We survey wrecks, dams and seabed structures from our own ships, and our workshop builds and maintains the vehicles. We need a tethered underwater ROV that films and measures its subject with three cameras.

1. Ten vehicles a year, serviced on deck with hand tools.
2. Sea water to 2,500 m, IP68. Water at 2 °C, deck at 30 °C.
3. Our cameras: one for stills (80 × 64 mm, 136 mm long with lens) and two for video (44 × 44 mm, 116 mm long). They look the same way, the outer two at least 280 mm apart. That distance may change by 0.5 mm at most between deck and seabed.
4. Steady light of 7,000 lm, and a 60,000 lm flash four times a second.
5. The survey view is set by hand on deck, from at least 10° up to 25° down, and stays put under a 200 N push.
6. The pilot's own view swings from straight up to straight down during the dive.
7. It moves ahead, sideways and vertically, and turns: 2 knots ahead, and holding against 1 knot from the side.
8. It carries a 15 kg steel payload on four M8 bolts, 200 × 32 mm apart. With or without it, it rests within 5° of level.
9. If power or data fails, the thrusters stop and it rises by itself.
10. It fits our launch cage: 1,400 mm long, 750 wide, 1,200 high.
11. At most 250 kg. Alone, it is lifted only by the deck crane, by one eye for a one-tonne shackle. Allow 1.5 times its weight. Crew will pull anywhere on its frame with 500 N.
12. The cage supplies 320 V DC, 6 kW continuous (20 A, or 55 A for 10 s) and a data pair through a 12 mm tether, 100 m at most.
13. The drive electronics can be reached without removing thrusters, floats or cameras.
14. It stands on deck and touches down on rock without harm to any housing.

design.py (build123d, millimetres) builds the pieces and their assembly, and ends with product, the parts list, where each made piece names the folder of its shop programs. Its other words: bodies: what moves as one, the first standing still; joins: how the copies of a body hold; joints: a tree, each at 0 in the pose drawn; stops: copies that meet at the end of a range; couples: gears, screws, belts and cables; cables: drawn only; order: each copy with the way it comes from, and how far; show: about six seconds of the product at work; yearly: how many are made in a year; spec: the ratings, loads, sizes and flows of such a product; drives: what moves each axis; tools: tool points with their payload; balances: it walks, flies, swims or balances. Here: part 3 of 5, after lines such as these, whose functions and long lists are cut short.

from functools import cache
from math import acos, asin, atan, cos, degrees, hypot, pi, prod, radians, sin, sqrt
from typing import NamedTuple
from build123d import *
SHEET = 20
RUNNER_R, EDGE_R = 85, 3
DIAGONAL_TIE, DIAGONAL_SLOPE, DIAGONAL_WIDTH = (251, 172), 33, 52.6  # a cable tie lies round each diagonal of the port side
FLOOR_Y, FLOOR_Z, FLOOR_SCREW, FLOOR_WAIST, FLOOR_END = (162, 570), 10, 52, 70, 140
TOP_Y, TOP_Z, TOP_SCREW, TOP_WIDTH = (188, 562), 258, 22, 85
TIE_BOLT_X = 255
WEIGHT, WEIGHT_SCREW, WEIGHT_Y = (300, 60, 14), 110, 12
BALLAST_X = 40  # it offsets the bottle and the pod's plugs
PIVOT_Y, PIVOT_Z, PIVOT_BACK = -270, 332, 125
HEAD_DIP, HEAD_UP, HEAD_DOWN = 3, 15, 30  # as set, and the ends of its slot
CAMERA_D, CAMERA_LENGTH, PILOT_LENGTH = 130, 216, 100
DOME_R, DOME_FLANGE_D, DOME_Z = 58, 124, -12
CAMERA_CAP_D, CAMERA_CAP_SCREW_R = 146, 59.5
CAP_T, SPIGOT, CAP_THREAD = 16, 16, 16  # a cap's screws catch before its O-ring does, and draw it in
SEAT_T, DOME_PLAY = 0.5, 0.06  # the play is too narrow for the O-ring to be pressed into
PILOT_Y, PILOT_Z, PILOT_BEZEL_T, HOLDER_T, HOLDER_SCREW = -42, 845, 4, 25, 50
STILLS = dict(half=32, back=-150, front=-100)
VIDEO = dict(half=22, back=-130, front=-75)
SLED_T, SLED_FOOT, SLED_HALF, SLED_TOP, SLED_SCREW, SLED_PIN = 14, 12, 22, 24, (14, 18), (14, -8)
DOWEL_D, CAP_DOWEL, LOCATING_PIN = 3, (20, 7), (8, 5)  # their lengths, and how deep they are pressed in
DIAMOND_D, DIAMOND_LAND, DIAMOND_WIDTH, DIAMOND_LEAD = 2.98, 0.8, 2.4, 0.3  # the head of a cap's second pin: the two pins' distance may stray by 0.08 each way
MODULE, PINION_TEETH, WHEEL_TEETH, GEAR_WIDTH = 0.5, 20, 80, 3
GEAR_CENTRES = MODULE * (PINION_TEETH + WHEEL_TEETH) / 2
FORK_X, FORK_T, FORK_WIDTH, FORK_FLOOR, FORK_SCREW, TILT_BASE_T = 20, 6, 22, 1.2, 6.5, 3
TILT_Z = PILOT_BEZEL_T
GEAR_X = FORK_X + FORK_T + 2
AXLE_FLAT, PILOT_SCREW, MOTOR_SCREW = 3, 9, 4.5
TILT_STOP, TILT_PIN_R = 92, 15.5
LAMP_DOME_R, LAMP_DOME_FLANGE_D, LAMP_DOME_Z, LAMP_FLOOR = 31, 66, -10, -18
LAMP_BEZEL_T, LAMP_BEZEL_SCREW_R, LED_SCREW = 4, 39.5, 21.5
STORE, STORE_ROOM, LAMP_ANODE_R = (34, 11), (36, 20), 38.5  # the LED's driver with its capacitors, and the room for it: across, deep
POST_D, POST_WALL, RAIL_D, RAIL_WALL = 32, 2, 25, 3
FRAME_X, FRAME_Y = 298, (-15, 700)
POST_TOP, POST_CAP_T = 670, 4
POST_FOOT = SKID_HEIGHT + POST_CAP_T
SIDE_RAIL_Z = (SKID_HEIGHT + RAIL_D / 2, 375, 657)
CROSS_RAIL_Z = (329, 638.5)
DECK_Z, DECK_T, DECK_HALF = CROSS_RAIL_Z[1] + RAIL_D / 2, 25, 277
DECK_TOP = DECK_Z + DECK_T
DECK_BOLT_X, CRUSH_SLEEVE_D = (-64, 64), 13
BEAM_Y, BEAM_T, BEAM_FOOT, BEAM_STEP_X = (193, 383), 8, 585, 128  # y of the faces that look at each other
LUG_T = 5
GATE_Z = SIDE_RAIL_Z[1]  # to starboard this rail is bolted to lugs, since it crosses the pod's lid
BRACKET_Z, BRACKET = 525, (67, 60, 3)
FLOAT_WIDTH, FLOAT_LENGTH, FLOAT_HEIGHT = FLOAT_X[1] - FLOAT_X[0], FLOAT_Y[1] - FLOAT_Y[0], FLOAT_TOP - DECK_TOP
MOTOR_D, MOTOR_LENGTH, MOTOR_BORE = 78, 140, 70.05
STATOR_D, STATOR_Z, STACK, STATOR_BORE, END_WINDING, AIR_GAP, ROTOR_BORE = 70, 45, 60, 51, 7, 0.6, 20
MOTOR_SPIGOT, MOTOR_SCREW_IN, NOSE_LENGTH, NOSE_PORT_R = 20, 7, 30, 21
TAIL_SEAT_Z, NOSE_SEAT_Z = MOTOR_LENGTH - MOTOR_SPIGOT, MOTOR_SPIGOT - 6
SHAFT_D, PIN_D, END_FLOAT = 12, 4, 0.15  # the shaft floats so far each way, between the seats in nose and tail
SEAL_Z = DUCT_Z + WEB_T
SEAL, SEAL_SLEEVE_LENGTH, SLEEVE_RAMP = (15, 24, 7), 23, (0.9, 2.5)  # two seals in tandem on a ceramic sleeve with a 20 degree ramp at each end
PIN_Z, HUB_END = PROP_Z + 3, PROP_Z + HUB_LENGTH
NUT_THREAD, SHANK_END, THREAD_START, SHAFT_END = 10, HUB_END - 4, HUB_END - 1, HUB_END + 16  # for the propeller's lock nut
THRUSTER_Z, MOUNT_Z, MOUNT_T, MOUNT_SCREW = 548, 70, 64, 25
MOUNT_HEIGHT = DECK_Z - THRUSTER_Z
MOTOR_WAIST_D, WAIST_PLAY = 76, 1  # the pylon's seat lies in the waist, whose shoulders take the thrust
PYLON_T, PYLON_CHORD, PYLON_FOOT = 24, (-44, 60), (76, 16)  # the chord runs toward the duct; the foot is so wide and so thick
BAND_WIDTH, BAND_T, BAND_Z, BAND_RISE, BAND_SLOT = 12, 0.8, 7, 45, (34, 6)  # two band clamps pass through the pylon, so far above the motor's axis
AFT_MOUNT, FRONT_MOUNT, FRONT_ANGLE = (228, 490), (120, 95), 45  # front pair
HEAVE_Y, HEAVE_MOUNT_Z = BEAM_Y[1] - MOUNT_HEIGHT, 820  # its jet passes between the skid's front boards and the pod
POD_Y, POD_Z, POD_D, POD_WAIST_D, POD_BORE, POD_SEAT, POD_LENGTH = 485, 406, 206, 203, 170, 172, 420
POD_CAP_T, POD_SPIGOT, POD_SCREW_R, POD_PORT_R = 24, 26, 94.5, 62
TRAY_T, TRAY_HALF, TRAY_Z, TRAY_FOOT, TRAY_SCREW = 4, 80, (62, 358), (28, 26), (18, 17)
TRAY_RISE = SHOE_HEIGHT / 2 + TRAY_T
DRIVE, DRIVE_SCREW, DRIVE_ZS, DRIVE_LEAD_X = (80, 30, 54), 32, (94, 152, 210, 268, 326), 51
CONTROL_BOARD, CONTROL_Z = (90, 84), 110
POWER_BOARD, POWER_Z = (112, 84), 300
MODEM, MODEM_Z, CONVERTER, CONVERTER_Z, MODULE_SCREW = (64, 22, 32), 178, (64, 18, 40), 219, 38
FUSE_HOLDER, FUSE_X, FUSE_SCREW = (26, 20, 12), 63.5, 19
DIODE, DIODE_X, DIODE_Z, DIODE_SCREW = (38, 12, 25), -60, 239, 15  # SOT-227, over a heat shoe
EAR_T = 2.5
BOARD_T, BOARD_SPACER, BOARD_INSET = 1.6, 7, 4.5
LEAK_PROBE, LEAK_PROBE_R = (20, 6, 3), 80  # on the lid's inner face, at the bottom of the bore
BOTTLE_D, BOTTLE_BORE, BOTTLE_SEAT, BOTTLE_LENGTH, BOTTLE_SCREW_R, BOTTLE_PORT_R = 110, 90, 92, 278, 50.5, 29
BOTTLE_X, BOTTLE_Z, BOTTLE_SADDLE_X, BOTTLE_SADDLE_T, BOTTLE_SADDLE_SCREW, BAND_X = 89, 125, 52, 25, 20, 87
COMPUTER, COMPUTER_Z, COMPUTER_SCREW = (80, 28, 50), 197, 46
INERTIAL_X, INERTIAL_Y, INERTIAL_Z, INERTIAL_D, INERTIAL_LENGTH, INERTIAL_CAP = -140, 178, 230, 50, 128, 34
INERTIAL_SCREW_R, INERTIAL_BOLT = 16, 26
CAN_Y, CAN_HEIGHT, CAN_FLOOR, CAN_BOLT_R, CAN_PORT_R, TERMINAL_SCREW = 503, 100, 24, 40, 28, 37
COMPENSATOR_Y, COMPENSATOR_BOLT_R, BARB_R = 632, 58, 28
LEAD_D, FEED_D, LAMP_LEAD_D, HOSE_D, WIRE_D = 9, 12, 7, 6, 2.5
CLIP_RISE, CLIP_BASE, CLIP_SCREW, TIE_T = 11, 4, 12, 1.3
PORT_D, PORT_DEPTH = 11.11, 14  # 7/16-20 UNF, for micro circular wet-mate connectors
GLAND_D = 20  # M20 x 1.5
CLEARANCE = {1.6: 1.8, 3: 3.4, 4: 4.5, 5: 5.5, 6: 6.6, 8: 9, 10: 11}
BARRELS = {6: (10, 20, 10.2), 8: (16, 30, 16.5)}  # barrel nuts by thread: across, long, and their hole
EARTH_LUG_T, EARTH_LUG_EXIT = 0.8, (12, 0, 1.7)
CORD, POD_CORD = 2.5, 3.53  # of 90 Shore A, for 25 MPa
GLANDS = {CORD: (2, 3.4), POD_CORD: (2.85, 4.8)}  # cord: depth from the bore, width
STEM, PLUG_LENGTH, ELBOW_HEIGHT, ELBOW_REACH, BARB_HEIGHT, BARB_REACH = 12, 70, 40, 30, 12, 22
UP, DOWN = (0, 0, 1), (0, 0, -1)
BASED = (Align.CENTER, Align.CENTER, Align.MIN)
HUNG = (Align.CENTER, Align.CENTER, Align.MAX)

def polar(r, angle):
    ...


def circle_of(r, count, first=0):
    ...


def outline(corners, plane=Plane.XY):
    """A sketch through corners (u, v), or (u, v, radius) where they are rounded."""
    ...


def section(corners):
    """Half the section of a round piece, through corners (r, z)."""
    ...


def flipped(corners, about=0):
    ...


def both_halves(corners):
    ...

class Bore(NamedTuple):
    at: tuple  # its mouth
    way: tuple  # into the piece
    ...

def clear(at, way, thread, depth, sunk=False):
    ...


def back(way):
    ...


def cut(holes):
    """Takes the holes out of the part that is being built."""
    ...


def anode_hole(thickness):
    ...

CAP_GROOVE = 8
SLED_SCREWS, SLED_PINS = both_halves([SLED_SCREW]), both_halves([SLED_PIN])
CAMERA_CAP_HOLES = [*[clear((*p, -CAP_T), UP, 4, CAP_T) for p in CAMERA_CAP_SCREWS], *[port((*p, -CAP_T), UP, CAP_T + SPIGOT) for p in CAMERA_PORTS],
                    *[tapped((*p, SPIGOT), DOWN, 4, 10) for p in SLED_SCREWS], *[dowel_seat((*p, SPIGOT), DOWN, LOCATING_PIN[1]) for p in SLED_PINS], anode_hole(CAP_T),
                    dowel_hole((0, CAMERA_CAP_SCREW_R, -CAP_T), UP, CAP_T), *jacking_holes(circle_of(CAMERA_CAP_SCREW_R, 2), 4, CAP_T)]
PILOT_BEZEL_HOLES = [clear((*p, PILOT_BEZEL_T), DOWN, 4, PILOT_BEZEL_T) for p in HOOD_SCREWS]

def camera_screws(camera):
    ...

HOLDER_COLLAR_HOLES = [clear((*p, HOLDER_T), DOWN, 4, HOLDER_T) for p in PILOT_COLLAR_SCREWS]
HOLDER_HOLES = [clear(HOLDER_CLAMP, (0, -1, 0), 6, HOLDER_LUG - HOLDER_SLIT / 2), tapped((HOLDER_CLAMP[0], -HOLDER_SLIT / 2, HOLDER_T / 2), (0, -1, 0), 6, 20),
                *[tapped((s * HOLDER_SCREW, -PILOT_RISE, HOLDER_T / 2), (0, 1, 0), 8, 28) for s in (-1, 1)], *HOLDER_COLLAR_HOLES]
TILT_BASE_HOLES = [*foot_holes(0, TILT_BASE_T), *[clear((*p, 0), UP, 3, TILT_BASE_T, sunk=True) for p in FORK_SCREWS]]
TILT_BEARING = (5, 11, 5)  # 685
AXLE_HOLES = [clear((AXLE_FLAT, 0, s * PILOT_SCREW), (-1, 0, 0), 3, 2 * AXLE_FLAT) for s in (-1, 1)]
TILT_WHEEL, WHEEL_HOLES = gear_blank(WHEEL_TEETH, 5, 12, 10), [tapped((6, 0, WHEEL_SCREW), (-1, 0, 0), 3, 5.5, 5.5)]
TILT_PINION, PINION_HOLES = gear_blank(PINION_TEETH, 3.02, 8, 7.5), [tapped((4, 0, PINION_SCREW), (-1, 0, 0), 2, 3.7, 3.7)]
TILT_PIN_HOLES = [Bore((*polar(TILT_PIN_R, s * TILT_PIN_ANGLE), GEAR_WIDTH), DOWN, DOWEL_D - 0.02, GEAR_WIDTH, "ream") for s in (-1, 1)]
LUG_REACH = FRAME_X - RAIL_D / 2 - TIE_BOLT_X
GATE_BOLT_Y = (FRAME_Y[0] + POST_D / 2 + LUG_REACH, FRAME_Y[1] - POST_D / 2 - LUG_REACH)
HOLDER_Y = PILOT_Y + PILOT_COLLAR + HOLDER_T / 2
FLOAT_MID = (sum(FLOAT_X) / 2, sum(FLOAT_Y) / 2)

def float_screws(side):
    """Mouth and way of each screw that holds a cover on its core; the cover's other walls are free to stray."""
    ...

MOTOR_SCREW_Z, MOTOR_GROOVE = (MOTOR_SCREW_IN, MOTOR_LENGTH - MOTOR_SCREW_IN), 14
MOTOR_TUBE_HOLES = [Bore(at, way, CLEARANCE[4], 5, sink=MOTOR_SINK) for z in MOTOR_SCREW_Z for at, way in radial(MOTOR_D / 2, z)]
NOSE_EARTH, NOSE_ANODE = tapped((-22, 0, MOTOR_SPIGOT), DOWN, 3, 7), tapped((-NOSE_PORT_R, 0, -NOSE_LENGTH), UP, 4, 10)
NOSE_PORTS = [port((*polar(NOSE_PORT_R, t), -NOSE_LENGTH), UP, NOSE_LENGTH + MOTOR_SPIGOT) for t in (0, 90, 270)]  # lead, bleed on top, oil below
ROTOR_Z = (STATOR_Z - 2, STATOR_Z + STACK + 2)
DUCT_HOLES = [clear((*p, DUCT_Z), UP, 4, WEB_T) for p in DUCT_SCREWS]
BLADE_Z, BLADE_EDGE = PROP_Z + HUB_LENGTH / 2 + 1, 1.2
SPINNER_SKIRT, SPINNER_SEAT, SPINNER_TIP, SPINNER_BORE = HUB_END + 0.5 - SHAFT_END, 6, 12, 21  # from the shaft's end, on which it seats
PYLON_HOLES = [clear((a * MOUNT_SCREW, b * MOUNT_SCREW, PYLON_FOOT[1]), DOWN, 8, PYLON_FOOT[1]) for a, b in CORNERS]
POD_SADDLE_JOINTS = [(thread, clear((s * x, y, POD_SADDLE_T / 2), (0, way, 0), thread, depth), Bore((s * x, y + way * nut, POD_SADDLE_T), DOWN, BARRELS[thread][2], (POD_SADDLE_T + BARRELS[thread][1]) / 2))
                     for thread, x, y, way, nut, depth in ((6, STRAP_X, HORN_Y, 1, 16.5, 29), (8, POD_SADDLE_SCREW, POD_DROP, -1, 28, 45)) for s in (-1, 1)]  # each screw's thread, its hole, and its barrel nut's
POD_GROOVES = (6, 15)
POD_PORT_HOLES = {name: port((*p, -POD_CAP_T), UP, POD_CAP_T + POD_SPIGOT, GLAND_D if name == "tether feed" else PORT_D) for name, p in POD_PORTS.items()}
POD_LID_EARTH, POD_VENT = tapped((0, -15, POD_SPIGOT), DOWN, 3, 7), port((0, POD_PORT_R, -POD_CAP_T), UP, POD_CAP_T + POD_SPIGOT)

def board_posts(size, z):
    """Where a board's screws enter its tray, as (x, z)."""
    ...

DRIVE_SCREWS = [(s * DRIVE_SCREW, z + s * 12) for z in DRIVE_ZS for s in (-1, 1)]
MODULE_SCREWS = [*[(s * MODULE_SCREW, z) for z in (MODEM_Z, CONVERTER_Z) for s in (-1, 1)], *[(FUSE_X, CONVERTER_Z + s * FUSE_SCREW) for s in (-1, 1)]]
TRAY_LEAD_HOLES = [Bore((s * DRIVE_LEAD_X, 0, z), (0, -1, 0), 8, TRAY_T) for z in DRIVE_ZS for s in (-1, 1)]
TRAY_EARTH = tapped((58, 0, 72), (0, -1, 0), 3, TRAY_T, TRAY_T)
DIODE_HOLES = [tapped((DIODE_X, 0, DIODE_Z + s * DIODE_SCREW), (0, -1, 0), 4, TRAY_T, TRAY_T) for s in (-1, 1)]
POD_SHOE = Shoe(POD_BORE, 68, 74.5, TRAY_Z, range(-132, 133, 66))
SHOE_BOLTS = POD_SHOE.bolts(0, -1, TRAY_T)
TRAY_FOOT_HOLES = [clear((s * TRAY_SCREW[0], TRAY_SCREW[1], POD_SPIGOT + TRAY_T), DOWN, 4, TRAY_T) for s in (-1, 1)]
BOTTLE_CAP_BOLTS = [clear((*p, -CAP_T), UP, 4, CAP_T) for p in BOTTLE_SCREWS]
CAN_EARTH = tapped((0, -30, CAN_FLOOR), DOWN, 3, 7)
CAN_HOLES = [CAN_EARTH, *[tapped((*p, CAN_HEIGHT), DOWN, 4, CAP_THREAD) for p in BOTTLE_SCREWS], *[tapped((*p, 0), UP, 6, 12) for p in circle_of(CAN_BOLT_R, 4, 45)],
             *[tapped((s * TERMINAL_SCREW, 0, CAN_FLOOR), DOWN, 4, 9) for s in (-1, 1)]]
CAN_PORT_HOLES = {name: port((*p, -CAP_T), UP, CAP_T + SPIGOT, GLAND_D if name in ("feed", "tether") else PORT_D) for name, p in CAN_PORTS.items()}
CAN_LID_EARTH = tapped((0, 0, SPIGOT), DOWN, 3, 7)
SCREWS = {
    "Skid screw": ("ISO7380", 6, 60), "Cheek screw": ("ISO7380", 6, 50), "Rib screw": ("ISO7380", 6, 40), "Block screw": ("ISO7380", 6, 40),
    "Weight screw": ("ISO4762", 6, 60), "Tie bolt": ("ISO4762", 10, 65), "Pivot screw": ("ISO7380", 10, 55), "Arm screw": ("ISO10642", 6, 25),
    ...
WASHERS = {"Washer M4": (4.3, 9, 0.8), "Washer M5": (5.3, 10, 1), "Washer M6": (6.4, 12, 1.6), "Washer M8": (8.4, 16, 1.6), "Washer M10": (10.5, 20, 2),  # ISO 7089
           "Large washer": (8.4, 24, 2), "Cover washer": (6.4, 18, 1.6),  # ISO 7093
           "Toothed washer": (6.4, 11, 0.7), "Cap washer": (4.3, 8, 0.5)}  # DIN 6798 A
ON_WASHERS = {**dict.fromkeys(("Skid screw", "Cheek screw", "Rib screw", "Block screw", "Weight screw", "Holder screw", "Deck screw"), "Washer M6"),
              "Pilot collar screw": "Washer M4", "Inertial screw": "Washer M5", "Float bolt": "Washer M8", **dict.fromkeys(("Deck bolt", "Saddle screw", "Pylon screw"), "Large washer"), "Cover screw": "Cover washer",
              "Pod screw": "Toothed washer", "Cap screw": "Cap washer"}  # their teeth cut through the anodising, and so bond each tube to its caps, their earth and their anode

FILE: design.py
@cache
def make_earth_lug():
    reach, _, middle = EARTH_LUG_EXIT
    with BuildPart() as lug:
        Cylinder(3.3, EARTH_LUG_T, align=BASED)
        Box(reach - 2, 3, EARTH_LUG_T, align=(Align.MIN, Align.CENTER, Align.MIN))
        Hole(1.6)
        with Locations(Plane.YZ.offset(reach).location * Pos(0, middle, 0)):
            Cylinder(middle - 0.1, 6, align=HUNG)
    return lug.part


@cache
def make_grommet():
    with BuildPart() as grommet:
        revolve(section([(2.5, -TRAY_T - 1.5), (5.5, -TRAY_T - 1.5, 1), (5.5, -TRAY_T), (4, -TRAY_T), (4, 0), (5.5, 0), (5.5, 1.5, 1), (2.5, 1.5)]), Axis.Z)
    return grommet.part


def barrel_thread(thread):
    d, length, _ = BARRELS[thread]
    return [Bore((-d / 2, 0, -length / 2), (1, 0, 0), thread, d)]


@cache
def make_barrel_nut(thread):
    d, length, _ = BARRELS[thread]
    with BuildPart() as barrel:
        Cylinder(d / 2, length, align=HUNG)
        chamfer(barrel.edges().filter_by(GeomType.CIRCLE), 0.5)
        cut(barrel_thread(thread))
        Box(20, 1.5, 3, mode=Mode.SUBTRACT)
    return barrel.part


@cache
def make_shaft_seal():  # its lip faces +z
    lip, rim, width = SEAL[0] / 2, SEAL[1] / 2, SEAL[2]
    with BuildPart() as seal:
        revolve(section([(lip + 1.2, 0), (rim - 0.35, 0), (rim, 0.7), (rim, width - 0.7), (rim - 0.35, width), (rim - 1.3, width), (rim - 1.3, 2),
                         (lip + 2, 2), (lip + 2.2, 6.2), (lip + 1.4, 6.6), (lip, 5), (lip + 1.1, 2)]), Axis.Z)
    return seal.part


@cache
def make_diamond_pin():  # its two lands face y, across the line to the round pin
    (length, shank), land = LOCATING_PIN, DIAMOND_LAND / 2
    r = DIAMOND_D / 2
    corner = sqrt(r ** 2 - land ** 2)
    flank = [(land, -DOWEL_D), (land, -corner), (DIAMOND_WIDTH / 2, 0), (land, corner), (land, DOWEL_D), (DOWEL_D, DOWEL_D), (DOWEL_D, -DOWEL_D)]
    with BuildPart() as pin:
        revolve(section([(0, 0), (DOWEL_D / 2, 0), (DOWEL_D / 2, shank), (r, shank), (r, length - DIAMOND_LEAD), (r - DIAMOND_LEAD, length), (0, length)]), Axis.Z)
        for relief in (flank, flipped(flank)):
            extrude(outline(relief, Plane.XY.offset(shank)), length, mode=Mode.SUBTRACT)
    return pin.part


@cache
def make_seal_sleeve():
    bore, r, (drop, ramp), half = SHAFT_D / 2 + 0.01, SEAL[0] / 2, SLEEVE_RAMP, SEAL_SLEEVE_LENGTH / 2
    with BuildPart() as sleeve:
        revolve(section([(bore, -half), (r - drop, -half), (r, ramp - half), (r, half - ramp), (r - drop, half), (bore, half)]), Axis.Z)
    return sleeve.part


WINDING_PLUG = (20, 10, 9)


@cache
def make_winding_plug():  # both halves, mated
    with BuildPart() as pair:
        Box(*WINDING_PLUG, align=BASED)
        chamfer(pair.edges().filter_by(Axis.X).group_by(Axis.Z)[-1], 1.5)
    return pair.part


@cache
def make_stator():
    with BuildPart() as stator:
        with Locations((0, 0, STATOR_Z)):
            Cylinder(STATOR_D / 2, STACK, align=BASED)
            Hole(STATOR_BORE / 2)
            with PolarLocations(STATOR_BORE / 2, 18):
                Box(2.4, 1.2, STACK, align=BASED, mode=Mode.SUBTRACT)  # slot mouths
    return stator.part


@cache
def make_windings():
    inner, outer = STATOR_BORE / 2 + 1.3, STATOR_D / 2 - 2
    with BuildPart() as coils:
        for z, s in ((STATOR_Z, -1), (STATOR_Z + STACK, 1)):
            revolve(section([(inner, z), (outer, z), (outer, z + s * END_WINDING, 2), (inner, z + s * END_WINDING, 2)]), Axis.Z)
    return coils.part


@cache
def make_rotor():
    outer = STATOR_BORE / 2 - AIR_GAP
    with BuildPart() as rotor:
        with Locations((0, 0, ROTOR_Z[0])):
            Cylinder(outer, STACK + 4, align=BASED)
            Hole(ROTOR_BORE / 2)
            with PolarLocations(outer, 12):
                Box(6, 0.6, STACK + 4, align=BASED, mode=Mode.SUBTRACT)  # between the magnets
    return rotor.part


@cache
def make_dome(r, wall, flange_d, flange_t):
    with BuildPart() as dome:
        Sphere(r)
        split(bisect_by=Plane.XY)
        Cylinder(flange_d / 2, flange_t, align=BASED)
        Sphere(r - wall, mode=Mode.SUBTRACT)
    return dome.part


LED_T, LED_SOCKET = 3, (-11, 6)  # the socket under its driver: x, and size


@cache
def make_led_engine():
    with BuildPart() as engine:
        Cylinder(LAMP_DOME_R - 6, LED_T, align=BASED)
        Cylinder(STORE[0] / 2, STORE[1], align=HUNG)
        with Locations((LED_SOCKET[0], 0, -STORE[1])):
            Box(*[LED_SOCKET[1]] * 3, align=HUNG)
        cut([clear((0, s * LED_SCREW, LED_T), DOWN, 3, LED_T) for s in (-1, 1)])
    return engine.part


def camera_threads(camera):
    return [Bore((x, y + SLED_T, z), (0, 1, 0), 4, 9) for x, y, z in camera_screws(camera)]


def survey_camera(camera, width, lens_d):
    with BuildPart() as unit:
        with BuildSketch(Plane.XY.offset(camera["back"])):
            RectangleRounded(width, 2 * camera["half"], 5)
        extrude(amount=camera["front"] - camera["back"])
        r, tip = lens_d / 2, DOME_Z - 2
        revolve(section([(0, camera["front"]), (r - 4, camera["front"]), (r - 4, tip - 40), (r, tip - 36), (r, tip), (r - 3, tip), (r - 7, tip - 5), (0, tip - 2)]), Axis.Z)
        cut(camera_threads(camera))
    return unit.part


@cache
def make_stills_camera():
    return survey_camera(STILLS, 80, 70)


@cache
def make_video_camera():
    return survey_camera(VIDEO, 2 * SLED_HALF, 56)


PILOT_THREADS = [Bore((s * PILOT_SCREW, 0, 0), UP, 3, 8) for s in (-1, 1)]

@cache
def make_pilot_camera():
    with BuildPart() as unit:
        Box(26, 26, 18, align=BASED)
        revolve(section([(0, 18), (9, 18), (9, 29), (7, 29), (5, 27), (0, 28)]), Axis.Z)
        cut(PILOT_THREADS)
    return unit.part


GEARBOX_THREADS = [Bore((s * MOTOR_SCREW, 0, 0), DOWN, 1.6, 2.2) for s in (-1, 1)]


@cache
def make_gear_motor():  # N20 with an encoder
    with BuildPart() as motor:
        Box(12, 10, 9, align=HUNG)
        with BuildSketch(Plane.XY.offset(-9)):
            Circle(6)
            Rectangle(13, 10, mode=Mode.INTERSECT)
        extrude(amount=-15)
        Cylinder(3.8, 32, align=HUNG)
        with Locations((0, 0, -26)):
            Box(12, 10, 1, align=HUNG)
        Cylinder(2, 0.8, align=BASED)
        cut([Bore((0, 0, 0.8), DOWN, 3.06, 5.3), *GEARBOX_THREADS])
    return motor.part


@cache
def make_gear_motor_shaft():
    with BuildPart() as shaft:
        with Locations((0, 0, -4.5)):
            Cylinder(1.5, 14.5, align=BASED)
        with Locations((2, 0, 1)):
            Box(2, 3, 9, align=BASED, mode=Mode.SUBTRACT)
    return shaft.part


def port_fitting(flats, high, thread=PORT_D):
    """The threaded stem and the hexagon of whatever screws into a port."""
    with BuildPart() as fitting:
        Cylinder(thread / 2, STEM, align=HUNG)
        with BuildSketch():
            RegularPolygon(flats / 2, 6, major_radius=False)
        extrude(amount=high)
    return fitting.part


@cache
def make_connector(series):
    thread, flats, sleeve_d = series
    with BuildPart() as connector:
        add(port_fitting(flats, 7, thread))
        Cylinder(sleeve_d / 2, 24, align=BASED)
    return connector.part


def plug_sleeve(series):
    """From a plug's face round its locking sleeve to its body."""
    r = series[2] / 2
    return [(0, 24), (r, 24), (r, 9), (r + 3.25, 9), (r + 3.25, 31), (r + 0.25, 33)]


@cache
def make_straight_plug(series):
    r = plug_sleeve(series)[-1][0]
    with BuildPart() as plug:
        revolve(section([*plug_sleeve(series), (r, 38), (r + 2, 42), (r + 2, 56), (5, PLUG_LENGTH), (0, PLUG_LENGTH)]), Axis.Z)
    return plug.part


@cache
def make_angled_plug(series, lead=LEAD_D):
    r, top = plug_sleeve(series)[-1][0], ELBOW_HEIGHT + lead / 2 + 5.5
    with BuildPart() as plug:
        revolve(section([*plug_sleeve(series), (r, top, 3), (0, top)]), Axis.Z)
        with Locations(Plane.YZ.location * Pos(0, ELBOW_HEIGHT, 0)):
            Cone(lead / 2 + 2, lead / 2 + 0.5, ELBOW_REACH, align=BASED)
    return plug.part


@cache
def make_oil_elbow():
    with BuildPart() as elbow:
        add(port_fitting(14, 5))
        Cylinder(6, BARB_HEIGHT + 5, align=BASED)
        with Locations(Plane.YZ.location * Pos(0, BARB_HEIGHT, 0)):
            Cylinder(5.5, BARB_REACH, align=BASED)
        cut([Bore((0, 0, -STEM), UP, 4, STEM + BARB_HEIGHT + 2.5), Bore((BARB_REACH, 0, BARB_HEIGHT), (-1, 0, 0), 3, BARB_REACH)])
    return elbow.part


@cache
def make_vent_plug():
    return port_fitting(17, 6)


@cache
def make_depth_sensor():
    with BuildPart() as sensor:
        add(port_fitting(19, 8))
        Cylinder(9, 32, align=BASED)
        cut([Bore((0, 0, 32), DOWN, 4, 5)])
    return sensor.part


GLAND_HEIGHT = 125


@cache
def make_leak_probe():
    with BuildPart() as probe:
        Box(*LEAK_PROBE, align=BASED)
        fillet(probe.edges().filter_by(Axis.Z), 2)
    return probe.part


@cache
def make_tether_gland():
    with BuildPart() as gland:
        with BuildSketch():
            RegularPolygon(13.5, 6, major_radius=False)
        extrude(amount=10)
        revolve(section([(0, -STEM), (GLAND_D / 2, -STEM), (GLAND_D / 2, 5), (13, 5), (13, 40), (8, GLAND_HEIGHT), (0, GLAND_HEIGHT)]), Axis.Z)
        Hole(6.2)
    return gland.part


def eared_box(size, screw, thread):
    """A module that stands on z = 0 and is screwed down through two ears; size is across, high, along."""
    with BuildPart() as module:
        Box(size[0], size[2], size[1], align=BASED)
        Box(2 * screw + 10, min(size[2], 20), EAR_T, align=BASED)
        cut([clear((s * screw, 0, EAR_T), DOWN, thread, EAR_T) for s in (-1, 1)])
    return module.part


TERMINALS = (64, 22, 30)


@cache
def make_terminal_block():
    return eared_box(TERMINALS, TERMINAL_SCREW, 4)


@cache
def make_modem():
    return eared_box(MODEM, MODULE_SCREW, 3)


@cache
def make_converter():
    return eared_box(CONVERTER, MODULE_SCREW, 3)


@cache
def make_fuse_holder():
    return eared_box(FUSE_HOLDER, FUSE_SCREW, 3)


@cache
def make_diode():
    length, height, width = DIODE
    with BuildPart() as diode:
        Box(length, width, height, align=BASED)
        with Locations(*[(s * DIODE_SCREW, 0, EAR_T) for s in (-1, 1)]):
            Box(9, 9, height, align=BASED, mode=Mode.SUBTRACT)
        cut([clear((s * DIODE_SCREW, 0, EAR_T), DOWN, 4, EAR_T) for s in (-1, 1)])
    return diode.part


@cache
def make_computer():
    return eared_box(COMPUTER, COMPUTER_SCREW, 3)


DRIVE_THREADS = [Bore((x, 0, z - DRIVE_ZS[0]), (0, -1, 0), 3, 7) for x, z in DRIVE_SCREWS[:2]]


@cache
def make_drive():
    with BuildPart() as drive:
        Box(*DRIVE, align=(Align.CENTER, Align.MAX, Align.CENTER))
        cut(DRIVE_THREADS)
    return drive.part


INERTIAL_THREADS = [Bore((*p, 0), UP, 5, 12) for p in circle_of(INERTIAL_SCREW_R, 3, 90)]
INERTIAL_SOCKET = [Bore((0, 0, INERTIAL_LENGTH), DOWN, GLAND_D, PORT_DEPTH)]
INERTIAL_PORT = [Bore((0, 0, INERTIAL_CAP), DOWN, PORT_D, PORT_DEPTH)]


@cache
def make_inertial_unit():
    with BuildPart() as unit:
        Cylinder(INERTIAL_D / 2, INERTIAL_LENGTH, align=BASED)
        cut(INERTIAL_THREADS + INERTIAL_SOCKET)
    return unit.part


@cache
def make_inertial_cap():
    with BuildPart() as end:
        Cylinder(INERTIAL_D / 2 + 2, INERTIAL_CAP, align=BASED)
        chamfer(end.edges().group_by(Axis.Z)[-1], 3)
        Cylinder(GLAND_D / 2, STEM, align=HUNG)
        cut(INERTIAL_PORT)
    return end.part


COMPENSATOR_THREADS = [Bore((*p, 0), UP, 6, 13) for p in circle_of(COMPENSATOR_BOLT_R, 4, 45)]
BARBS, BARB_DROP = circle_of(BARB_R, 6), 24
LEVEL_PORT = Bore((20, -20, 185), DOWN, PORT_D, PORT_DEPTH)


@cache
def make_compensator():
    with BuildPart() as unit:
        revolve(section([(0, 0), (68, 0), (68, 18), (56, 18), (56, 88), (64, 88), (64, 108), (56, 108), (56, 185, 10), (6, 185), (6, 225), (0, 225)]), Axis.Z)
        with Locations(*BARBS):
            Cylinder(5.5, BARB_DROP, align=HUNG)
        with Locations(Plane.XZ.offset(-50).location * Pos(0, 35)):
            Cylinder(8, 30, align=HUNG)  # the filling valve
        cut([*COMPENSATOR_THREADS, LEVEL_PORT])
    return unit.part


ANODES = {6: ("Anode", "Anode screw", 44, 13), 4: ("Small anode", "Flange screw", 22, 12)}  # by thread: piece, screw, across, thick


@cache
def make_anode(thread):
    (*_, d, thickness), bore = ANODES[thread], CLEARANCE[thread]
    with BuildPart() as anode:
        revolve(section([(bore / 2, 0), (d / 2, 0), (d / 2 - 2, thickness, 4), (bore / 2, thickness)]), Axis.Z)
    return anode.part


@cache
def make_trim_weight():
    with BuildPart() as weight:
        with Locations((0, WEIGHT_Y)):
            Box(*WEIGHT, align=BASED)
        cut([clear((s * WEIGHT_SCREW, 0, 0), UP, 6, WEIGHT[2]) for s in (-1, 1)])
    return weight.part


TIE_WIDTH, TIED_LEAD = 4.8, (RAIL_D + LEAD_D) / 2 + TIE_T  # from the rail's axis; a lead lies over its neighbour's ties


@cache
def make_cable_tie():
    with BuildPart() as tie:
        Cylinder(RAIL_D / 2 + TIE_T, TIE_WIDTH)
        with Locations((0, RAIL_D / 2 + 2.5, 0)):
            Box(7, 5, 7)
        Hole(RAIL_D / 2)
    return tie.part


@cache
def make_skid_tie():
    with BuildPart() as tie:
        with BuildSketch():
            RectangleRounded(SHEET + 2 * TIE_T, DIAGONAL_WIDTH + 2 * TIE_T, EDGE_R + TIE_T)
            with Locations((-SHEET / 2 - 2.5, 0)):
                Rectangle(5, 7)
            RectangleRounded(SHEET, DIAGONAL_WIDTH, EDGE_R, mode=Mode.SUBTRACT)
        extrude(amount=TIE_WIDTH / 2, both=True)
    return tie.part


def tie_loop(extra):
    """The line of a tie that is taut round a rail and a lead."""
    rail_r, lead_r, lean = RAIL_D / 2 + extra, LEAD_D / 2 + extra, degrees(asin((RAIL_D - LEAD_D) / 2 / TIED_LEAD))
    (a, b), (c, d) = polar(rail_r, lean), polar(lead_r, lean)
    with BuildSketch() as loop:
        with BuildLine():
            ThreePointArc((-a, b), (0, -rail_r), (a, b))
            ThreePointArc((c, TIED_LEAD + d), (0, TIED_LEAD + lead_r), (-c, TIED_LEAD + d))
            for s in (-1, 1):
                Line((s * a, b), (s * c, TIED_LEAD + d))
        make_face()
    return loop.sketch


@cache
def make_lead_tie():
    with BuildPart() as tie:
        extrude(tie_loop(TIE_T), TIE_WIDTH / 2, both=True)
        with Locations((0, TIED_LEAD + LEAD_D / 2 + 3, 0)):
            Box(7, 5, 7)
        extrude(tie_loop(0), TIE_WIDTH, both=True, mode=Mode.SUBTRACT)
    return tie.part


@cache
def make_clip(d):
    with BuildPart() as clip:
        with Locations((CLIP_SCREW / 2 + 1, 0)):
            Box(CLIP_SCREW + 10, 11, CLIP_BASE, align=BASED)
        Box(8, 6, CLIP_RISE, align=BASED)
        with Locations(Plane.YZ.location * Pos(0, CLIP_RISE)):
            Cylinder(d / 2 + 2.25, 8)
            Cylinder(d / 2 + 0.25, 8, mode=Mode.SUBTRACT)
        cut([clear((CLIP_SCREW, 0, CLIP_BASE), DOWN, 4, CLIP_BASE, sunk=True)])
    return clip.part


def band_loop(extra):
    """The line of a band that is taut round the bottle and the floor board."""
    r, x, y = BOTTLE_D / 2 + extra, FLOOR_WAIST / 2 + extra, FLOOR_Z - BOTTLE_Z - extra
    lean = degrees(atan((BOTTLE_D / 2 - FLOOR_WAIST / 2) / (BOTTLE_Z - FLOOR_Z - EDGE_R)))
    with BuildSketch() as loop:
        Circle(r)
        add(outline(both_halves([polar(r, -lean), (x - 0.3, y, EDGE_R + extra)])))
    return loop.sketch


@cache
def make_band_clamp():
    with BuildPart() as band:
        extrude(band_loop(BAND_T), BAND_WIDTH / 2, both=True)
        with Locations((0, BOTTLE_D / 2 + 4, 0)):
            Cylinder(4, 22, rotation=(0, 90, 0))  # the worm's housing
        extrude(band_loop(0), BAND_WIDTH / 2, both=True, mode=Mode.SUBTRACT)
    return band.part


SLOT_EDGE = (PYLON_T / 2 - EDGE_R, BAND_RISE - EDGE_R)  # the centre of the slot's rounded edge, from the motor's axis
BAND_LEAN = degrees(atan(SLOT_EDGE[1] / SLOT_EDGE[0]) - acos((MOTOR_WAIST_D / 2 - EDGE_R) / hypot(*SLOT_EDGE)))  # where the band leaves the motor


def motor_band_loop(extra):
    """The line of a band that is taut round a motor and through its pylon."""
    (x, y), r, edge_r = SLOT_EDGE, MOTOR_WAIST_D / 2 + extra, EDGE_R + extra
    (a, b), (c, d) = polar(r, BAND_LEAN), polar(edge_r, BAND_LEAN)
    with BuildSketch() as loop:
        with BuildLine():
            ThreePointArc((-a, b), (0, -r), (a, b))
            Line((-x, y + edge_r), (x, y + edge_r))
            for s in (-1, 1):
                Line((s * a, b), (s * (x + c), y + d))
                RadiusArc((s * (x + c), y + d), (s * x, y + edge_r), -s * edge_r)
        make_face()
    return loop.sketch


@cache
def make_motor_band():
    with BuildPart() as band:
        extrude(motor_band_loop(BAND_T), BAND_WIDTH / 2, both=True)
        with Locations(Rot(0, 0, BAND_LEAN) * Pos(MOTOR_WAIST_D / 2 + 4.2, 11)):
            Cylinder(4, 20, rotation=(90, 0, 0))  # the worm's housing
        extrude(motor_band_loop(0), BAND_WIDTH / 2, both=True, mode=Mode.SUBTRACT)
    return band.part


# ---------------------------------------------------------------- where each copy goes, and in what order

PLACES, BODIES, JOINS, JOINTS, DRIVES = {}, {"frame": []}, [], [], []
WORLD = Location()
PORT, STARBOARD, AFT, AHEAD = (1, 0, 0), (-1, 0, 0), (0, 1, 0), (0, -1, 0)


def stand(origin, z, x=None):
    return Plane(origin=origin, x_dir=x, z_dir=z).location


def spot(at, point):
    return [round(v, 3) for v in (at * Pos(*point)).position]


def heading(at, way):
    return [round(v, 5) for v in (at * Pos(*way)).position - at.position]


def place(piece, at, body="frame"):
    PLACES.setdefault(piece, []).append(at)
    copy = f"{piece}-{len(PLACES[piece])}"
    BODIES.setdefault(body, []).append(copy)
    return copy


def put(copies, at=None, way=None, travel=0):
    """A step of assembly: the copies come from this way, which is given in the frame at."""
    step = {"put": [copies] if isinstance(copies, str) else list(copies)}
    return step | {"from": heading(at, way), "travel": travel} if way else step


def via(step, *moves):
    """The same step with further moves, on from where its first ends."""
    return {"put": step["put"], "path": [[round(v * step["travel"], 3) for v in step["from"]], *map(list, moves)]}


def group(name, steps, at=None, way=None, travel=0):
    return [{"group": name, "steps": steps}, put("@" + name, at, way, travel)]


def join(how, first, *others):
    JOINS.extend([first, other, how] for other in others)


def screws(piece, at, holes, body="frame", lift=0):
    """A screw in the mouth of each hole, lifted above it, or on a washer; one step for each way that they come from."""
    length, washer = SCREWS[piece][2], ON_WASHERS.get(piece)
    stack = [(washer, 0), (piece, WASHERS[washer][2])] if washer else [(piece, lift)]
    steps = {}
    for name, z in stack:
        for mouth, way, *_ in holes:
            steps.setdefault((name, tuple(way)), []).append(place(name, at * stand(mouth, back(way)) * Pos(0, 0, z), body))
    return [put(copies, at, back(way), length + 8) for (_, way), copies in steps.items()]


def lock_nuts(piece, washer, at, holes, body="frame"):
    """A washer and a nut on the mouth of each hole; all holes go one way."""
    return [put([place(name, at * stand(mouth, back(way)) * Pos(0, 0, z), body) for mouth, way, *_ in holes], at, back(holes[0][1]), 25) for name, z in ((washer, 0), (piece, WASHERS[washer][2]))]


def far_end(holes):
    """The same through holes, entered from the other side."""
    return [h._replace(at=tuple(Vector(h.at) + Vector(h.way) * h.depth), way=back(h.way)) for h in holes]


def barrel_nuts(at, holes):
    return put([place("Barrel nut", at * Pos(*h.at)) for h in holes if h.d == BARRELS[6][2]], at, UP, 25)


def pod_saddle(name, at):
    """A saddle with its barrel nuts, built aside."""
    nuts = [place("Barrel nut" if thread == 6 else "Saddle nut", at * stand(h.at, UP, AFT) * Pos(0, 0, BARRELS[thread][1] - h.depth)) for thread, _, h in POD_SADDLE_JOINTS]
    return group(name, [put(place("Pod saddle", at)), put(nuts, at, UP, 35)], WORLD, DOWN, 400)


CLIP_PIECES = {HOSE_D: "Hose clip", LEAD_D: "Lead clip", FEED_D: "Feed clip"}


def clips(at, chosen):
    steps = [put([place(CLIP_PIECES[c.d], at * stand(c.at, out, c.along)) for c in chosen if c.out == out], at, out, 10) for out in sorted({c.out for c in chosen})]
    return steps + screws("Clip screw", at, [c.hole(0) for c in chosen], lift=CLIP_BASE)


def o_rings(piece, at, heights, cord, body="frame"):
    return [put(place(piece, at * Pos(0, 0, z + GLANDS[cord][1] / 2), body), at, UP, 40) for z in heights]


FITTINGS, CARRIERS, ENDS = {}, {}, {}  # by name: a port's mouth (z out of it, x the way an elbow points), its body, and what a lead leaves by


def fitting(name, piece, at, hole, toward=(1, 0, 0), body="frame"):
    FITTINGS[name] = at * stand(hole.at, back(hole.way), toward)
    copy = place(piece, FITTINGS[name], body)
    CARRIERS[name], ENDS[name] = body, piece
    return put(copy, FITTINGS[name], UP, 20)


def plug(name, piece):
    ENDS[name] = piece
    return put(place(piece, FITTINGS[name], CARRIERS[name]), FITTINGS[name], UP, 17)


EARTH_LUGS = {}


def earth(name, at, hole, toward):
    """A ring lug on a screw of its own; its wire leaves toward this way."""
    EARTH_LUGS[name] = at * stand(hole.at, back(hole.way), toward)
    return [put(place("Earth lug", EARTH_LUGS[name]), EARTH_LUGS[name], UP, 10), *screws("Earth screw", at, [hole], lift=EARTH_LUG_T)]


def anode(at, hole, body="frame"):
    (piece, screw, _, thickness), mouth = ANODES[hole.d], at * stand(hole.at, back(hole.way))
    return [put(place(piece, mouth, body), mouth, UP, 20), *screws(screw, at, [hole], body, thickness)]


def ports(holes):
    return [h for h in holes if h.d == PORT_D]


def bearing(name, at, body, way, travel):
    rings = place(f"{name} outer ring", at), place(f"{name} inner ring", at, body)
    return rings, put(rings, at, way, travel)


def weld_frame():
    steps, posts = [], {}
    for s in (-1, 1):
        x = s * FRAME_X
        posts[s] = [place("Post", Pos(x, y, POST_FOOT)) for y in FRAME_Y]
        caps = [place("Post cap", Pos(x, y, POST_TOP)) for y in FRAME_Y]
        feet = [place("Post cap", stand((x, y, POST_FOOT), DOWN)) for y in FRAME_Y]
        rails = [place("Side rail", Pos(x, sum(FRAME_Y) / 2, z) * Rot(0, 0, 90)) for z in SIDE_RAIL_Z if s > 0 or z != GATE_Z]
        lugs = [place("Lug", Pos(s * TIE_BOLT_X, y, SIDE_RAIL_Z[0] - LUG_T / 2) * Rot(0, 0, 90 - 90 * s)) for y in TOP_Y]
        bracket = place("Post bracket", stand((x - s * POST_D / 2, FRAME_Y[0] - s * BRACKET[2] / 2, BRACKET_Z), (0, s, 0), (-s, 0, 0)))
        for post, *ends in zip(posts[s], caps, feet):
            join("weld", post, *ends, *rails)  # TIG, with 316L wire
        join("weld", rails[0], *lugs)
        join("weld", posts[s][0], bracket)
        side = [put(posts[s][0]), put(rails, WORLD, AFT, 30), put(posts[s][1], WORLD, AFT, 30), put(caps, WORLD, UP, 15), put(feet, WORLD, DOWN, 15),
                put([*lugs, bracket], WORLD, (-s, 0, 0), 30)]
        if s < 0:
            cross = [[place(piece, Pos(0, y, z)) for piece, z in zip(("Cross rail", "Deck rail"), CROSS_RAIL_Z)] for y in FRAME_Y]
            sleeves = [[place("Crush sleeve", Pos(v, y, DECK_Z - RAIL_D)) for v in DECK_BOLT_X] for y in FRAME_Y]
            beams, ballast_lugs = [place("Lift beam", at) for at in BEAMS], [place("Lug", BALLAST * Pos(*p) * Rot(0, 0, -90)) for p in BALLAST_BOLTS]
            gate_lugs = [place("Lug", stand((x - way * LUG_T / 2, y, GATE_Z), (way, 0, 0), (0, way, 0))) for y, way in zip(GATE_BOLT_Y, (-1, 1))]
            join("weld", cross[0][0], *ballast_lugs)
            for pair in zip(posts[s], gate_lugs):
                join("weld", *pair)
            for (_, deck_rail), pair in zip(cross, sleeves):
                join("weld", deck_rail, *pair)
            steps += [*side, put([*cross[0], *cross[1], *beams, *gate_lugs], WORLD, PORT, 40), put([*sleeves[0], *sleeves[1], *ballast_lugs], WORLD, UP, 30)]
        else:
            steps += group("port side frame", side, WORLD, PORT, 100)
        for post, pair in zip(posts[s], cross):
            join("weld", post, *pair)
        join("weld", rails[-1], *beams)
    bail = place("Lift bail", BAIL)
    join("weld", bail, *beams)
    return [*steps, put(bail, WORLD, UP, 360)]


BEAMS = stand((0, BEAM_Y[0], 0), AHEAD, PORT), stand((0, BEAM_Y[1], 0), AFT, STARBOARD)
BAIL = stand((-BEAM_T / 2, 0, 0), PORT, AFT)
BALLAST = stand((BALLAST_X, FRAME_Y[0] + LUG_T / 2, CROSS_RAIL_Z[0] + RAIL_D / 2 + LUG_REACH), AHEAD, PORT)  # on the aft faces of its two lugs
BALLAST_BOLTS = both_halves([(WEIGHT_SCREW, 0)])
DECK = Pos(0, 0, DECK_Z)
POD_LID = stand((-POD_LENGTH / 2, POD_Y, POD_Z), PORT, AFT)  # its shoulder
TRAY = POD_LID * Pos(0, TRAY_RISE, 0)
PILOT = stand((0, PILOT_Y, PILOT_Z), AHEAD, PORT)
CAN_LID = stand((0, CAN_Y, DECK_TOP + CAN_HEIGHT), DOWN, STARBOARD)
BOTTLE = stand((BOTTLE_X, FLOOR_Y[1], BOTTLE_Z), STARBOARD, AHEAD)  # the lid's shoulder
INERTIAL = stand((INERTIAL_X, INERTIAL_Y, INERTIAL_Z), PORT, AFT)
HEAD = Pos(0, PIVOT_Y, PIVOT_Z) * Rot(90 + HEAD_DIP, 0, 0) * Pos(0, 0, PIVOT_BACK)


def hung(x, y, angle):
    way = (*polar(1, 90 - angle), 0)
    return stand((x, y, THRUSTER_Z), way, (-way[1], way[0], 0)) * Pos(0, 0, -MOUNT_Z)


THRUSTERS = {"port aft": hung(*AFT_MOUNT, 0), "starboard aft": hung(-AFT_MOUNT[0], AFT_MOUNT[1], 0),
             "port front": hung(*FRONT_MOUNT, FRONT_ANGLE), "starboard front": hung(-FRONT_MOUNT[0], FRONT_MOUNT[1], -FRONT_ANGLE),
             "heave": stand((0, HEAVE_Y, HEAVE_MOUNT_Z), DOWN, STARBOARD) * Pos(0, 0, -MOUNT_Z)}
NOSE_FITTINGS = {"port aft": ((-5, -3, 0), PORT), "starboard aft": (AHEAD, STARBOARD), "port front": (AHEAD, AHEAD), "starboard front": (AHEAD, AHEAD), "heave": ((1, 2, 0), STARBOARD)}  # lead, hose
WINDING_PLUG_AT = stand((*polar(23, 135), MOTOR_SPIGOT), UP, (1, 1, 0))


def build_thruster(name, at):
    rotor = f"{name} propeller"
    tube, stator, coils = place("Motor tube", at), place("Stator", at), place("Windings", at)
    shaft, magnets = place("Motor shaft", at, rotor), place("Rotor", at, rotor)
    pair = [bearing("Tail bearing", at * Pos(0, 0, TAIL_SEAT_Z + 8 * k), rotor, UP, 120) for k in range(2)]
    front, front_step = bearing("Nose bearing", at * Pos(0, 0, NOSE_SEAT_Z), rotor, DOWN, 15)
    tail, nose, socket = place("Motor tail", at), place("Motor nose", at), place("Winding plug", at * WINDING_PLUG_AT)
    seals = [place("Shaft seal", at * Pos(0, 0, z) * Rot(180, 0, 0)) for z in (SEAL_Z - SEAL[2], SEAL_Z)]  # both lips face the oil; the outer one lets the sea's pressure through to the grease between them
    land = place("Seal sleeve", at * Pos(0, 0, SEAL_Z - SEAL[2]), rotor)
    pin, propeller = place("Drive pin", at * stand((-10, 0, PIN_Z), PORT), rotor), place("Propeller", at, rotor)
    join("glue", tube, stator)
    join("glue", shaft, magnets, land)
    join("glue", nose, socket)
    join("press", shaft, pin, front[1], *[rings[1] for rings, _ in pair])
    join("press", tail, *seals)  # the bearings' outer rings slide in their seats
    JOINTS.append({"name": rotor, "type": "hinge", "on": "frame", "moves": rotor, "at": spot(at, (0, 0, BLADE_Z)), "axis": heading(at, UP)})
    DRIVES.append({"joint": rotor, "by": [stator, magnets], "rated": 3, "peak": 6, "speed": 3400 * 6, "brake": False})
    (lead, bleed, oil), (lead_way, hose_way) = NOSE_PORTS, NOSE_FITTINGS[name]
    wired_nose = [put(nose), *o_rings("Motor O-ring", at, [MOTOR_GROOVE], CORD), fitting(name, "Motor connector", at, lead, lead_way), *earth(name, at, NOSE_EARTH, AHEAD), put(socket, at, UP, 15),
                  fitting(f"{name} bleed", "Vent plug", at, bleed), fitting(f"{name} oil", "Oil elbow", at, oil, hose_way), *anode(at, NOSE_ANODE)]
    return tube, [
        put(tube), put([stator, coils], at, UP, 110),
        *group(f"{name} rotor", [
            put(shaft), put(magnets, at, DOWN, 100), *[step for _, step in pair], front_step, put(land, at, UP, 80),
            *group(f"{name} tail", [put(tail), put(place("Motor O-ring", at * Pos(0, 0, MOTOR_LENGTH - MOTOR_GROOVE - GLANDS[CORD][1] / 2)), at, DOWN, 15)], at, UP, 120),
            *[put(seal, at, UP, 75) for seal in seals]], at, UP, 140),
        *group(f"{name} nose", wired_nose, at, DOWN, 30),  # the windings' tails are plugged in just before it enters
        *[put(place("Motor washer", at * stand(h.at, back(h.way))), at, back(h.way), 10) for h in MOTOR_TUBE_HOLES], *screws("Motor screw", at, MOTOR_TUBE_HOLES),
        put(pin, at, PORT, 25), put(place("Duct", at), at, UP, 80), *screws("Flange screw", at, far_end(DUCT_HOLES)), put(propeller, at, UP, 60),
        *lock_nuts("Propeller nut", "Washer M10", at, [((0, 0, HUB_END), DOWN)], rotor),  # 4 N m: 2 kN hold the hub on its pin, against 285 N astern
        put(place("Spinner", at * Pos(0, 0, SHAFT_END), rotor), at, UP, 30), *screws("Spinner screw", at, [((0, 0, SHAFT_END + SPINNER_SEAT), DOWN)], rotor)]


PYLON = stand((0, MOUNT_HEIGHT, MOUNT_Z), AHEAD, UP)  # on a thruster


def motor_bands(at, tube, pylon):
    bands = [place("Motor band", at * Pos(0, 0, MOUNT_Z + s * BAND_Z)) for s in (-1, 1)]
    for band in bands:
        join("clamp", band, tube, pylon)
    return {"put": bands, "in_place": "opened"}


def pylon_nuts(at):
    return lock_nuts("Pylon nut", "Large washer", at * PYLON, PYLON_HOLES)


def board_frame(z, level):
    return stand((0, level + BOARD_SPACER, z), AFT, UP)


def mount_board(piece, size, at, z, level):
    """A board on four spacers, above a tray whose top lies on y = level."""
    posts = [(x, level, v) for x, v in board_posts(size, z)]
    return [put([place("Board spacer", at * stand(p, AFT)) for p in posts], at, AFT, 15), put(place(piece, at * board_frame(z, level)), at, AFT, 30),
            *screws("Board screw", at, [(p, AHEAD) for p in posts], lift=BOARD_SPACER + BOARD_T)]


DRIVE_OUTLET = ("Drive connector", "Drive plug")
POD_LEADS = {"tether feed": ("Feed connector", "Feed plug", 120), "pilot": ("Video connector", "Pilot plug", 148), "heave": (*DRIVE_OUTLET, 148), "starboard aft": (*DRIVE_OUTLET, 180),
             "starboard front": (*DRIVE_OUTLET, 180), "skid feed": ("Connector", "Angled plug", 200), "port front": (*DRIVE_OUTLET, 0), "port aft": (*DRIVE_OUTLET, -30)}  # and where the plug points


def pod_cap(piece, at):
    return [put(place(piece, at)), *o_rings("Pod O-ring", at, POD_GROOVES, POD_CORD), *anode(at, anode_hole(POD_CAP_T))]


def heat_shoes(piece, pad_piece, at, shoe, tray, bolts):
    """Two shoes that come from -y of this frame, their screws and their pads."""
    sides = [at * Pos(0, 0, sum(shoe.span) / 2) * Rot(0, turn, 0) for turn in (0, 180)]
    shoes, pads = [place(piece, side) for side in sides], [place(pad_piece, side) for side in sides]
    for pair in zip(shoes, pads):
        join("glue", *pair)  # the pad is tacky on this side, and has a slip film on the other
    return [put(shoes, at, AHEAD, 40), *screws("Sled screw", tray, bolts), *[put(pad, side, PORT, 10) for pad, side in zip(pads, sides)]]


def build_pod_lid():
    at = POD_LID
    modules = (("Modem", 0, MODEM_Z, PORT), ("Converter", 0, CONVERTER_Z, PORT), ("Skid fuse", FUSE_X, CONVERTER_Z, UP), ("Blocking diode", DIODE_X, DIODE_Z, UP))
    tray = [put(place("Pod tray", TRAY)), put([place("Grommet", TRAY * stand(h.at, AFT)) for h in TRAY_LEAD_HOLES], at, AFT, 15),
            put([place("Thruster drive", TRAY * Pos(0, -TRAY_T, z)) for z in DRIVE_ZS], at, AHEAD, 50), *screws("Sunk screw", TRAY, [((x, 0, z), AHEAD) for x, z in DRIVE_SCREWS]),
            *heat_shoes("Heat shoe", "Gap pad", at, POD_SHOE, TRAY, SHOE_BOLTS),
            put([place(piece, TRAY * stand((x, 0, z), AFT, ears)) for piece, x, z, ears in modules], at, AFT, 30),
            *screws("Module screw", TRAY, [((x, EAR_T, z), AHEAD) for x, z in MODULE_SCREWS]), *screws("Sled screw", TRAY, DIODE_HOLES, lift=EAR_T), *earth("pod", TRAY, TRAY_EARTH, DOWN)]
    probe = place("Leak probe", at * Pos(0, -LEAK_PROBE_R, POD_SPIGOT))
    join("glue", "Pod lid-1", probe)
    return [*pod_cap("Pod lid", at), fitting("pod depth", "Depth sensor", at, POD_PORT_HOLES["depth"]), put(probe, at, UP, 10),
            *[fitting(f"pod {name}", piece, at, POD_PORT_HOLES[name], (*polar(1, angle), 0)) for name, (piece, _, angle) in POD_LEADS.items()], *earth("pod lid", at, POD_LID_EARTH, PORT),
            *group("pod tray", tray, at, UP, 30), *screws("Sled screw", TRAY, TRAY_FOOT_HOLES),
            *mount_board("Control board", CONTROL_BOARD, TRAY, CONTROL_Z, 0), *mount_board("Power board", POWER_BOARD, TRAY, POWER_Z, 0)]


def glaze(at, piece, screw, holes, body):
    """Dome, O-ring and hood or bezel on the front of a camera housing."""
    return [put(place("Dome seat", at * Pos(0, 0, DOME_Z - SEAT_T), body), at, UP, 80), put(place("Camera dome", at * Pos(0, 0, DOME_Z), body), at, UP, 60),
            *o_rings("Dome O-ring", at, [DOME_Z + 5.6], CORD, body), put(place(piece, at, body), at, UP, 60), *screws(screw, at, holes, body)]


def connector_for(use):
    return "Vent plug" if "vent" in use else "Video connector" if use in ("video", "pilot") else "Connector"


def plug_for(use):
    return "Video plug" if use == "video" else "Straight plug"


def sled_screws(piece, at, z, body="frame"):
    return screws(piece, at, [((*p, z), DOWN) for p in SLED_SCREWS], body)


def camera_cap(name, at, tube, length, inside, uses, body):
    """The rear cap with what it carries, slid into its housing over a dowel. uses: what goes into each port."""
    end = at * Pos(0, 0, -length)
    lid, dowel = place("Camera cap", end, body), place("Cap dowel", end * stand((0, CAMERA_CAP_SCREW_R, CAP_DOWEL[1]), DOWN), body)
    pins = [place(piece, end * Pos(*p, SPIGOT - LOCATING_PIN[1]), body) for piece, p in zip(("Locating pin", "Diamond pin"), SLED_PINS)]
    join("press", lid, *pins)
    join("press", tube, dowel)
    steps = [put(lid), put(pins, at, UP, 10), *o_rings("Cap O-ring", end, [CAP_GROOVE], CORD, body),
             *[fitting(use, connector_for(use), end, hole, STARBOARD, body) for use, hole in zip(uses, ports(CAMERA_CAP_HOLES))], *anode(end, anode_hole(CAP_T), body), *inside]
    return [put(dowel, at, DOWN, 12), *group(f"{name} camera cap", steps, at, DOWN, length + 40), *screws("Cap screw", end, CAMERA_CAP_HOLES[:4], body)]


AXLE = PILOT * stand((0, 0, TILT_Z), PORT, UP)  # z along the tilt axis, x the way that the camera looks

TILT_MOTOR = AXLE * Pos(-GEAR_CENTRES, 0, FORK_X + FORK_T - FORK_FLOOR) * Rot(0, 0, 90)
MESH = Rot(0, 0, 180 / PINION_TEETH)


def build_pilot():
    tube, axle = place("Pilot housing", PILOT), place("Tilt axle", AXLE, "pilot camera")
    holder_at = PILOT * Pos(0, 0, PILOT_Y - HOLDER_Y - HOLDER_T / 2)
    holder = place("Pilot holder", holder_at)
    join("clamp", holder, tube)
    sides = {}
    for s in (-1, 1):
        at = AXLE * Pos(0, 0, s * (FORK_X + FORK_T)) * Rot(90 + 90 * s, 0, 0)
        fork = place("Tilt fork", at)
        rings, step = bearing("Tilt bearing", at * Pos(0, 0, FORK_T - TILT_BEARING[2]), "pilot camera", UP, 12)
        join("press", fork, rings[0])
        join("glue", axle, rings[1])
        sides[s] = [put(fork), step]
    motor, shaft = place("Tilt motor", TILT_MOTOR), place("Tilt motor shaft", TILT_MOTOR * MESH, "tilt pinion")
    wheel_at, pinion_at = AXLE * Pos(0, 0, GEAR_X), AXLE * Pos(-GEAR_CENTRES, 0, GEAR_X) * Rot(0, 0, 90) * MESH
    sides[1] += [put([motor, shaft], TILT_MOTOR, DOWN, 20), *screws("Gearbox screw", TILT_MOTOR, GEARBOX_THREADS, lift=FORK_FLOOR)]
    base = PILOT * Pos(0, 0, SPIGOT - PILOT_LENGTH)
    wheel, stops = place("Tilt wheel", wheel_at, "pilot camera"), [place("Tilt stop pin", wheel_at * stand(h.at, DOWN), "pilot camera") for h in TILT_PIN_HOLES]
    join("press", wheel, *stops)
    unit = [put(axle), put(place("Pilot camera", PILOT * Pos(0, 0, TILT_Z + AXLE_FLAT), "pilot camera"), PILOT, UP, 20),
            *screws("Board screw", AXLE, far_end(AXLE_HOLES), "pilot camera"),
            *group("port fork", sides[1], AXLE, UP, 75), *group("starboard fork", sides[-1], AXLE, DOWN, 20),
            put(place("Tilt base", base), PILOT, DOWN, 15), *screws("Sunk screw", base, TILT_BASE_HOLES[-4:]),
            put(place("Tilt pinion", pinion_at, "tilt pinion"), AXLE, UP, 15), *screws("Pinion set screw", pinion_at, PINION_HOLES, "tilt pinion"),
            *group("tilt wheel", [put(wheel), put(stops, AXLE, DOWN, 10)], AXLE, UP, 20), *screws("Wheel set screw", wheel_at, WHEEL_HOLES, "pilot camera")]
    JOINTS.append({"name": "pilot tilt", "type": "hinge", "on": "frame", "moves": "pilot camera", "at": spot(AXLE, (0, 0, 0)), "axis": PORT, "range": [-TILT_STOP, TILT_STOP]})
    JOINTS.append({"name": "tilt pinion", "type": "hinge", "on": "frame", "moves": "tilt pinion", "at": spot(pinion_at, (0, 0, 0)), "axis": PORT})
    DRIVES.append({"joint": "pilot tilt", "by": [motor, shaft], "rated": 0.5, "peak": 1, "speed": 45, "brake": False})
    inside = [*group("pilot camera unit", unit, PILOT, UP, 30), *sled_screws("Sled screw", base, TILT_BASE_T)]
    return [put(tube), put(holder, PILOT, DOWN, 70), *screws("Pilot collar screw", holder_at, far_end(HOLDER_COLLAR_HOLES)), *screws("Holder screw", holder_at, HOLDER_HOLES[:1]),
            *camera_cap("pilot", PILOT, tube, PILOT_LENGTH, inside, ("pilot vent", "pilot"), "frame"), *glaze(PILOT, "Pilot bezel", "Pilot screw", PILOT_BEZEL_HOLES, "frame"), plug("pilot", "Pilot plug")]


def build_termination():
    at = Pos(0, CAN_Y, DECK_TOP)
    uses = {"tether": ("Tether gland", PORT), "feed": ("Supply connector", AHEAD), "level": ("Connector", STARBOARD), "bleed": ("Vent plug", PORT), "oil": ("Oil elbow", (-1, -1, 0))}
    lid = [put(place("Termination lid", CAN_LID)), *o_rings("Bottle O-ring", CAN_LID, [CAP_GROOVE], CORD),
           *[fitting(f"can {name}", piece, CAN_LID, CAN_PORT_HOLES[name], way) for name, (piece, way) in uses.items()], *earth("can lid", CAN_LID, CAN_LID_EARTH, PORT)]
    return [put(place("Termination can", at)), put(place("Terminal block", at * Pos(0, 0, CAN_FLOOR)), at, UP, 90), *screws("Sled screw", at, CAN_HOLES[-2:], lift=EAR_T), *earth("can", at, CAN_EARTH, PORT),
            *group("termination lid", lid, WORLD, UP, 30), *screws("Cap screw", CAN_LID, BOTTLE_CAP_BOLTS), plug("can feed", "Supply plug"), plug("can level", "Angled plug")]


def build_compensator():
    at = Pos(0, COMPENSATOR_Y, DECK_TOP)
    return [put(place("Compensator", at)), fitting("level", "Connector", at, LEVEL_PORT, PORT), plug("level", "Angled plug")]


def deck_holes(spots, z=DECK_T):
    return [((*p, z), DOWN if z else UP) for p in spots]


def build_float(s, name):
    at = Pos(s * FLOAT_MID[0], FLOAT_MID[1], DECK_TOP)
    return group(f"{name} float", [put(place(f"{name.title()} core", at)), put(place(f"{name.title()} cover", at), WORLD, UP, FLOAT_HEIGHT + 10),
                                   *screws("Cover screw", at, float_screws(s))], WORLD, UP, 420)


def outboard(name):
    return (330 if name.startswith("port") else -330, 0, 0)


def build_ballast():
    """Three of the five trim weights; as much comes off, here and on the rear top board, as a payload weighs in water."""
    thick = WEIGHT[2]
    steps = [put(place("Trim weight", BALLAST * Pos(0, 0, z)), BALLAST, UP if z > 0 else DOWN, 20) for z in (LUG_T, -thick, -2 * thick)]
    return [*steps, *screws("Weight screw", BALLAST, [((*p, LUG_T + thick), DOWN) for p in BALLAST_BOLTS]),
            put([place("Weight nut", BALLAST * stand((*p, -2 * thick), DOWN)) for p in BALLAST_BOLTS], BALLAST, DOWN, 15)]
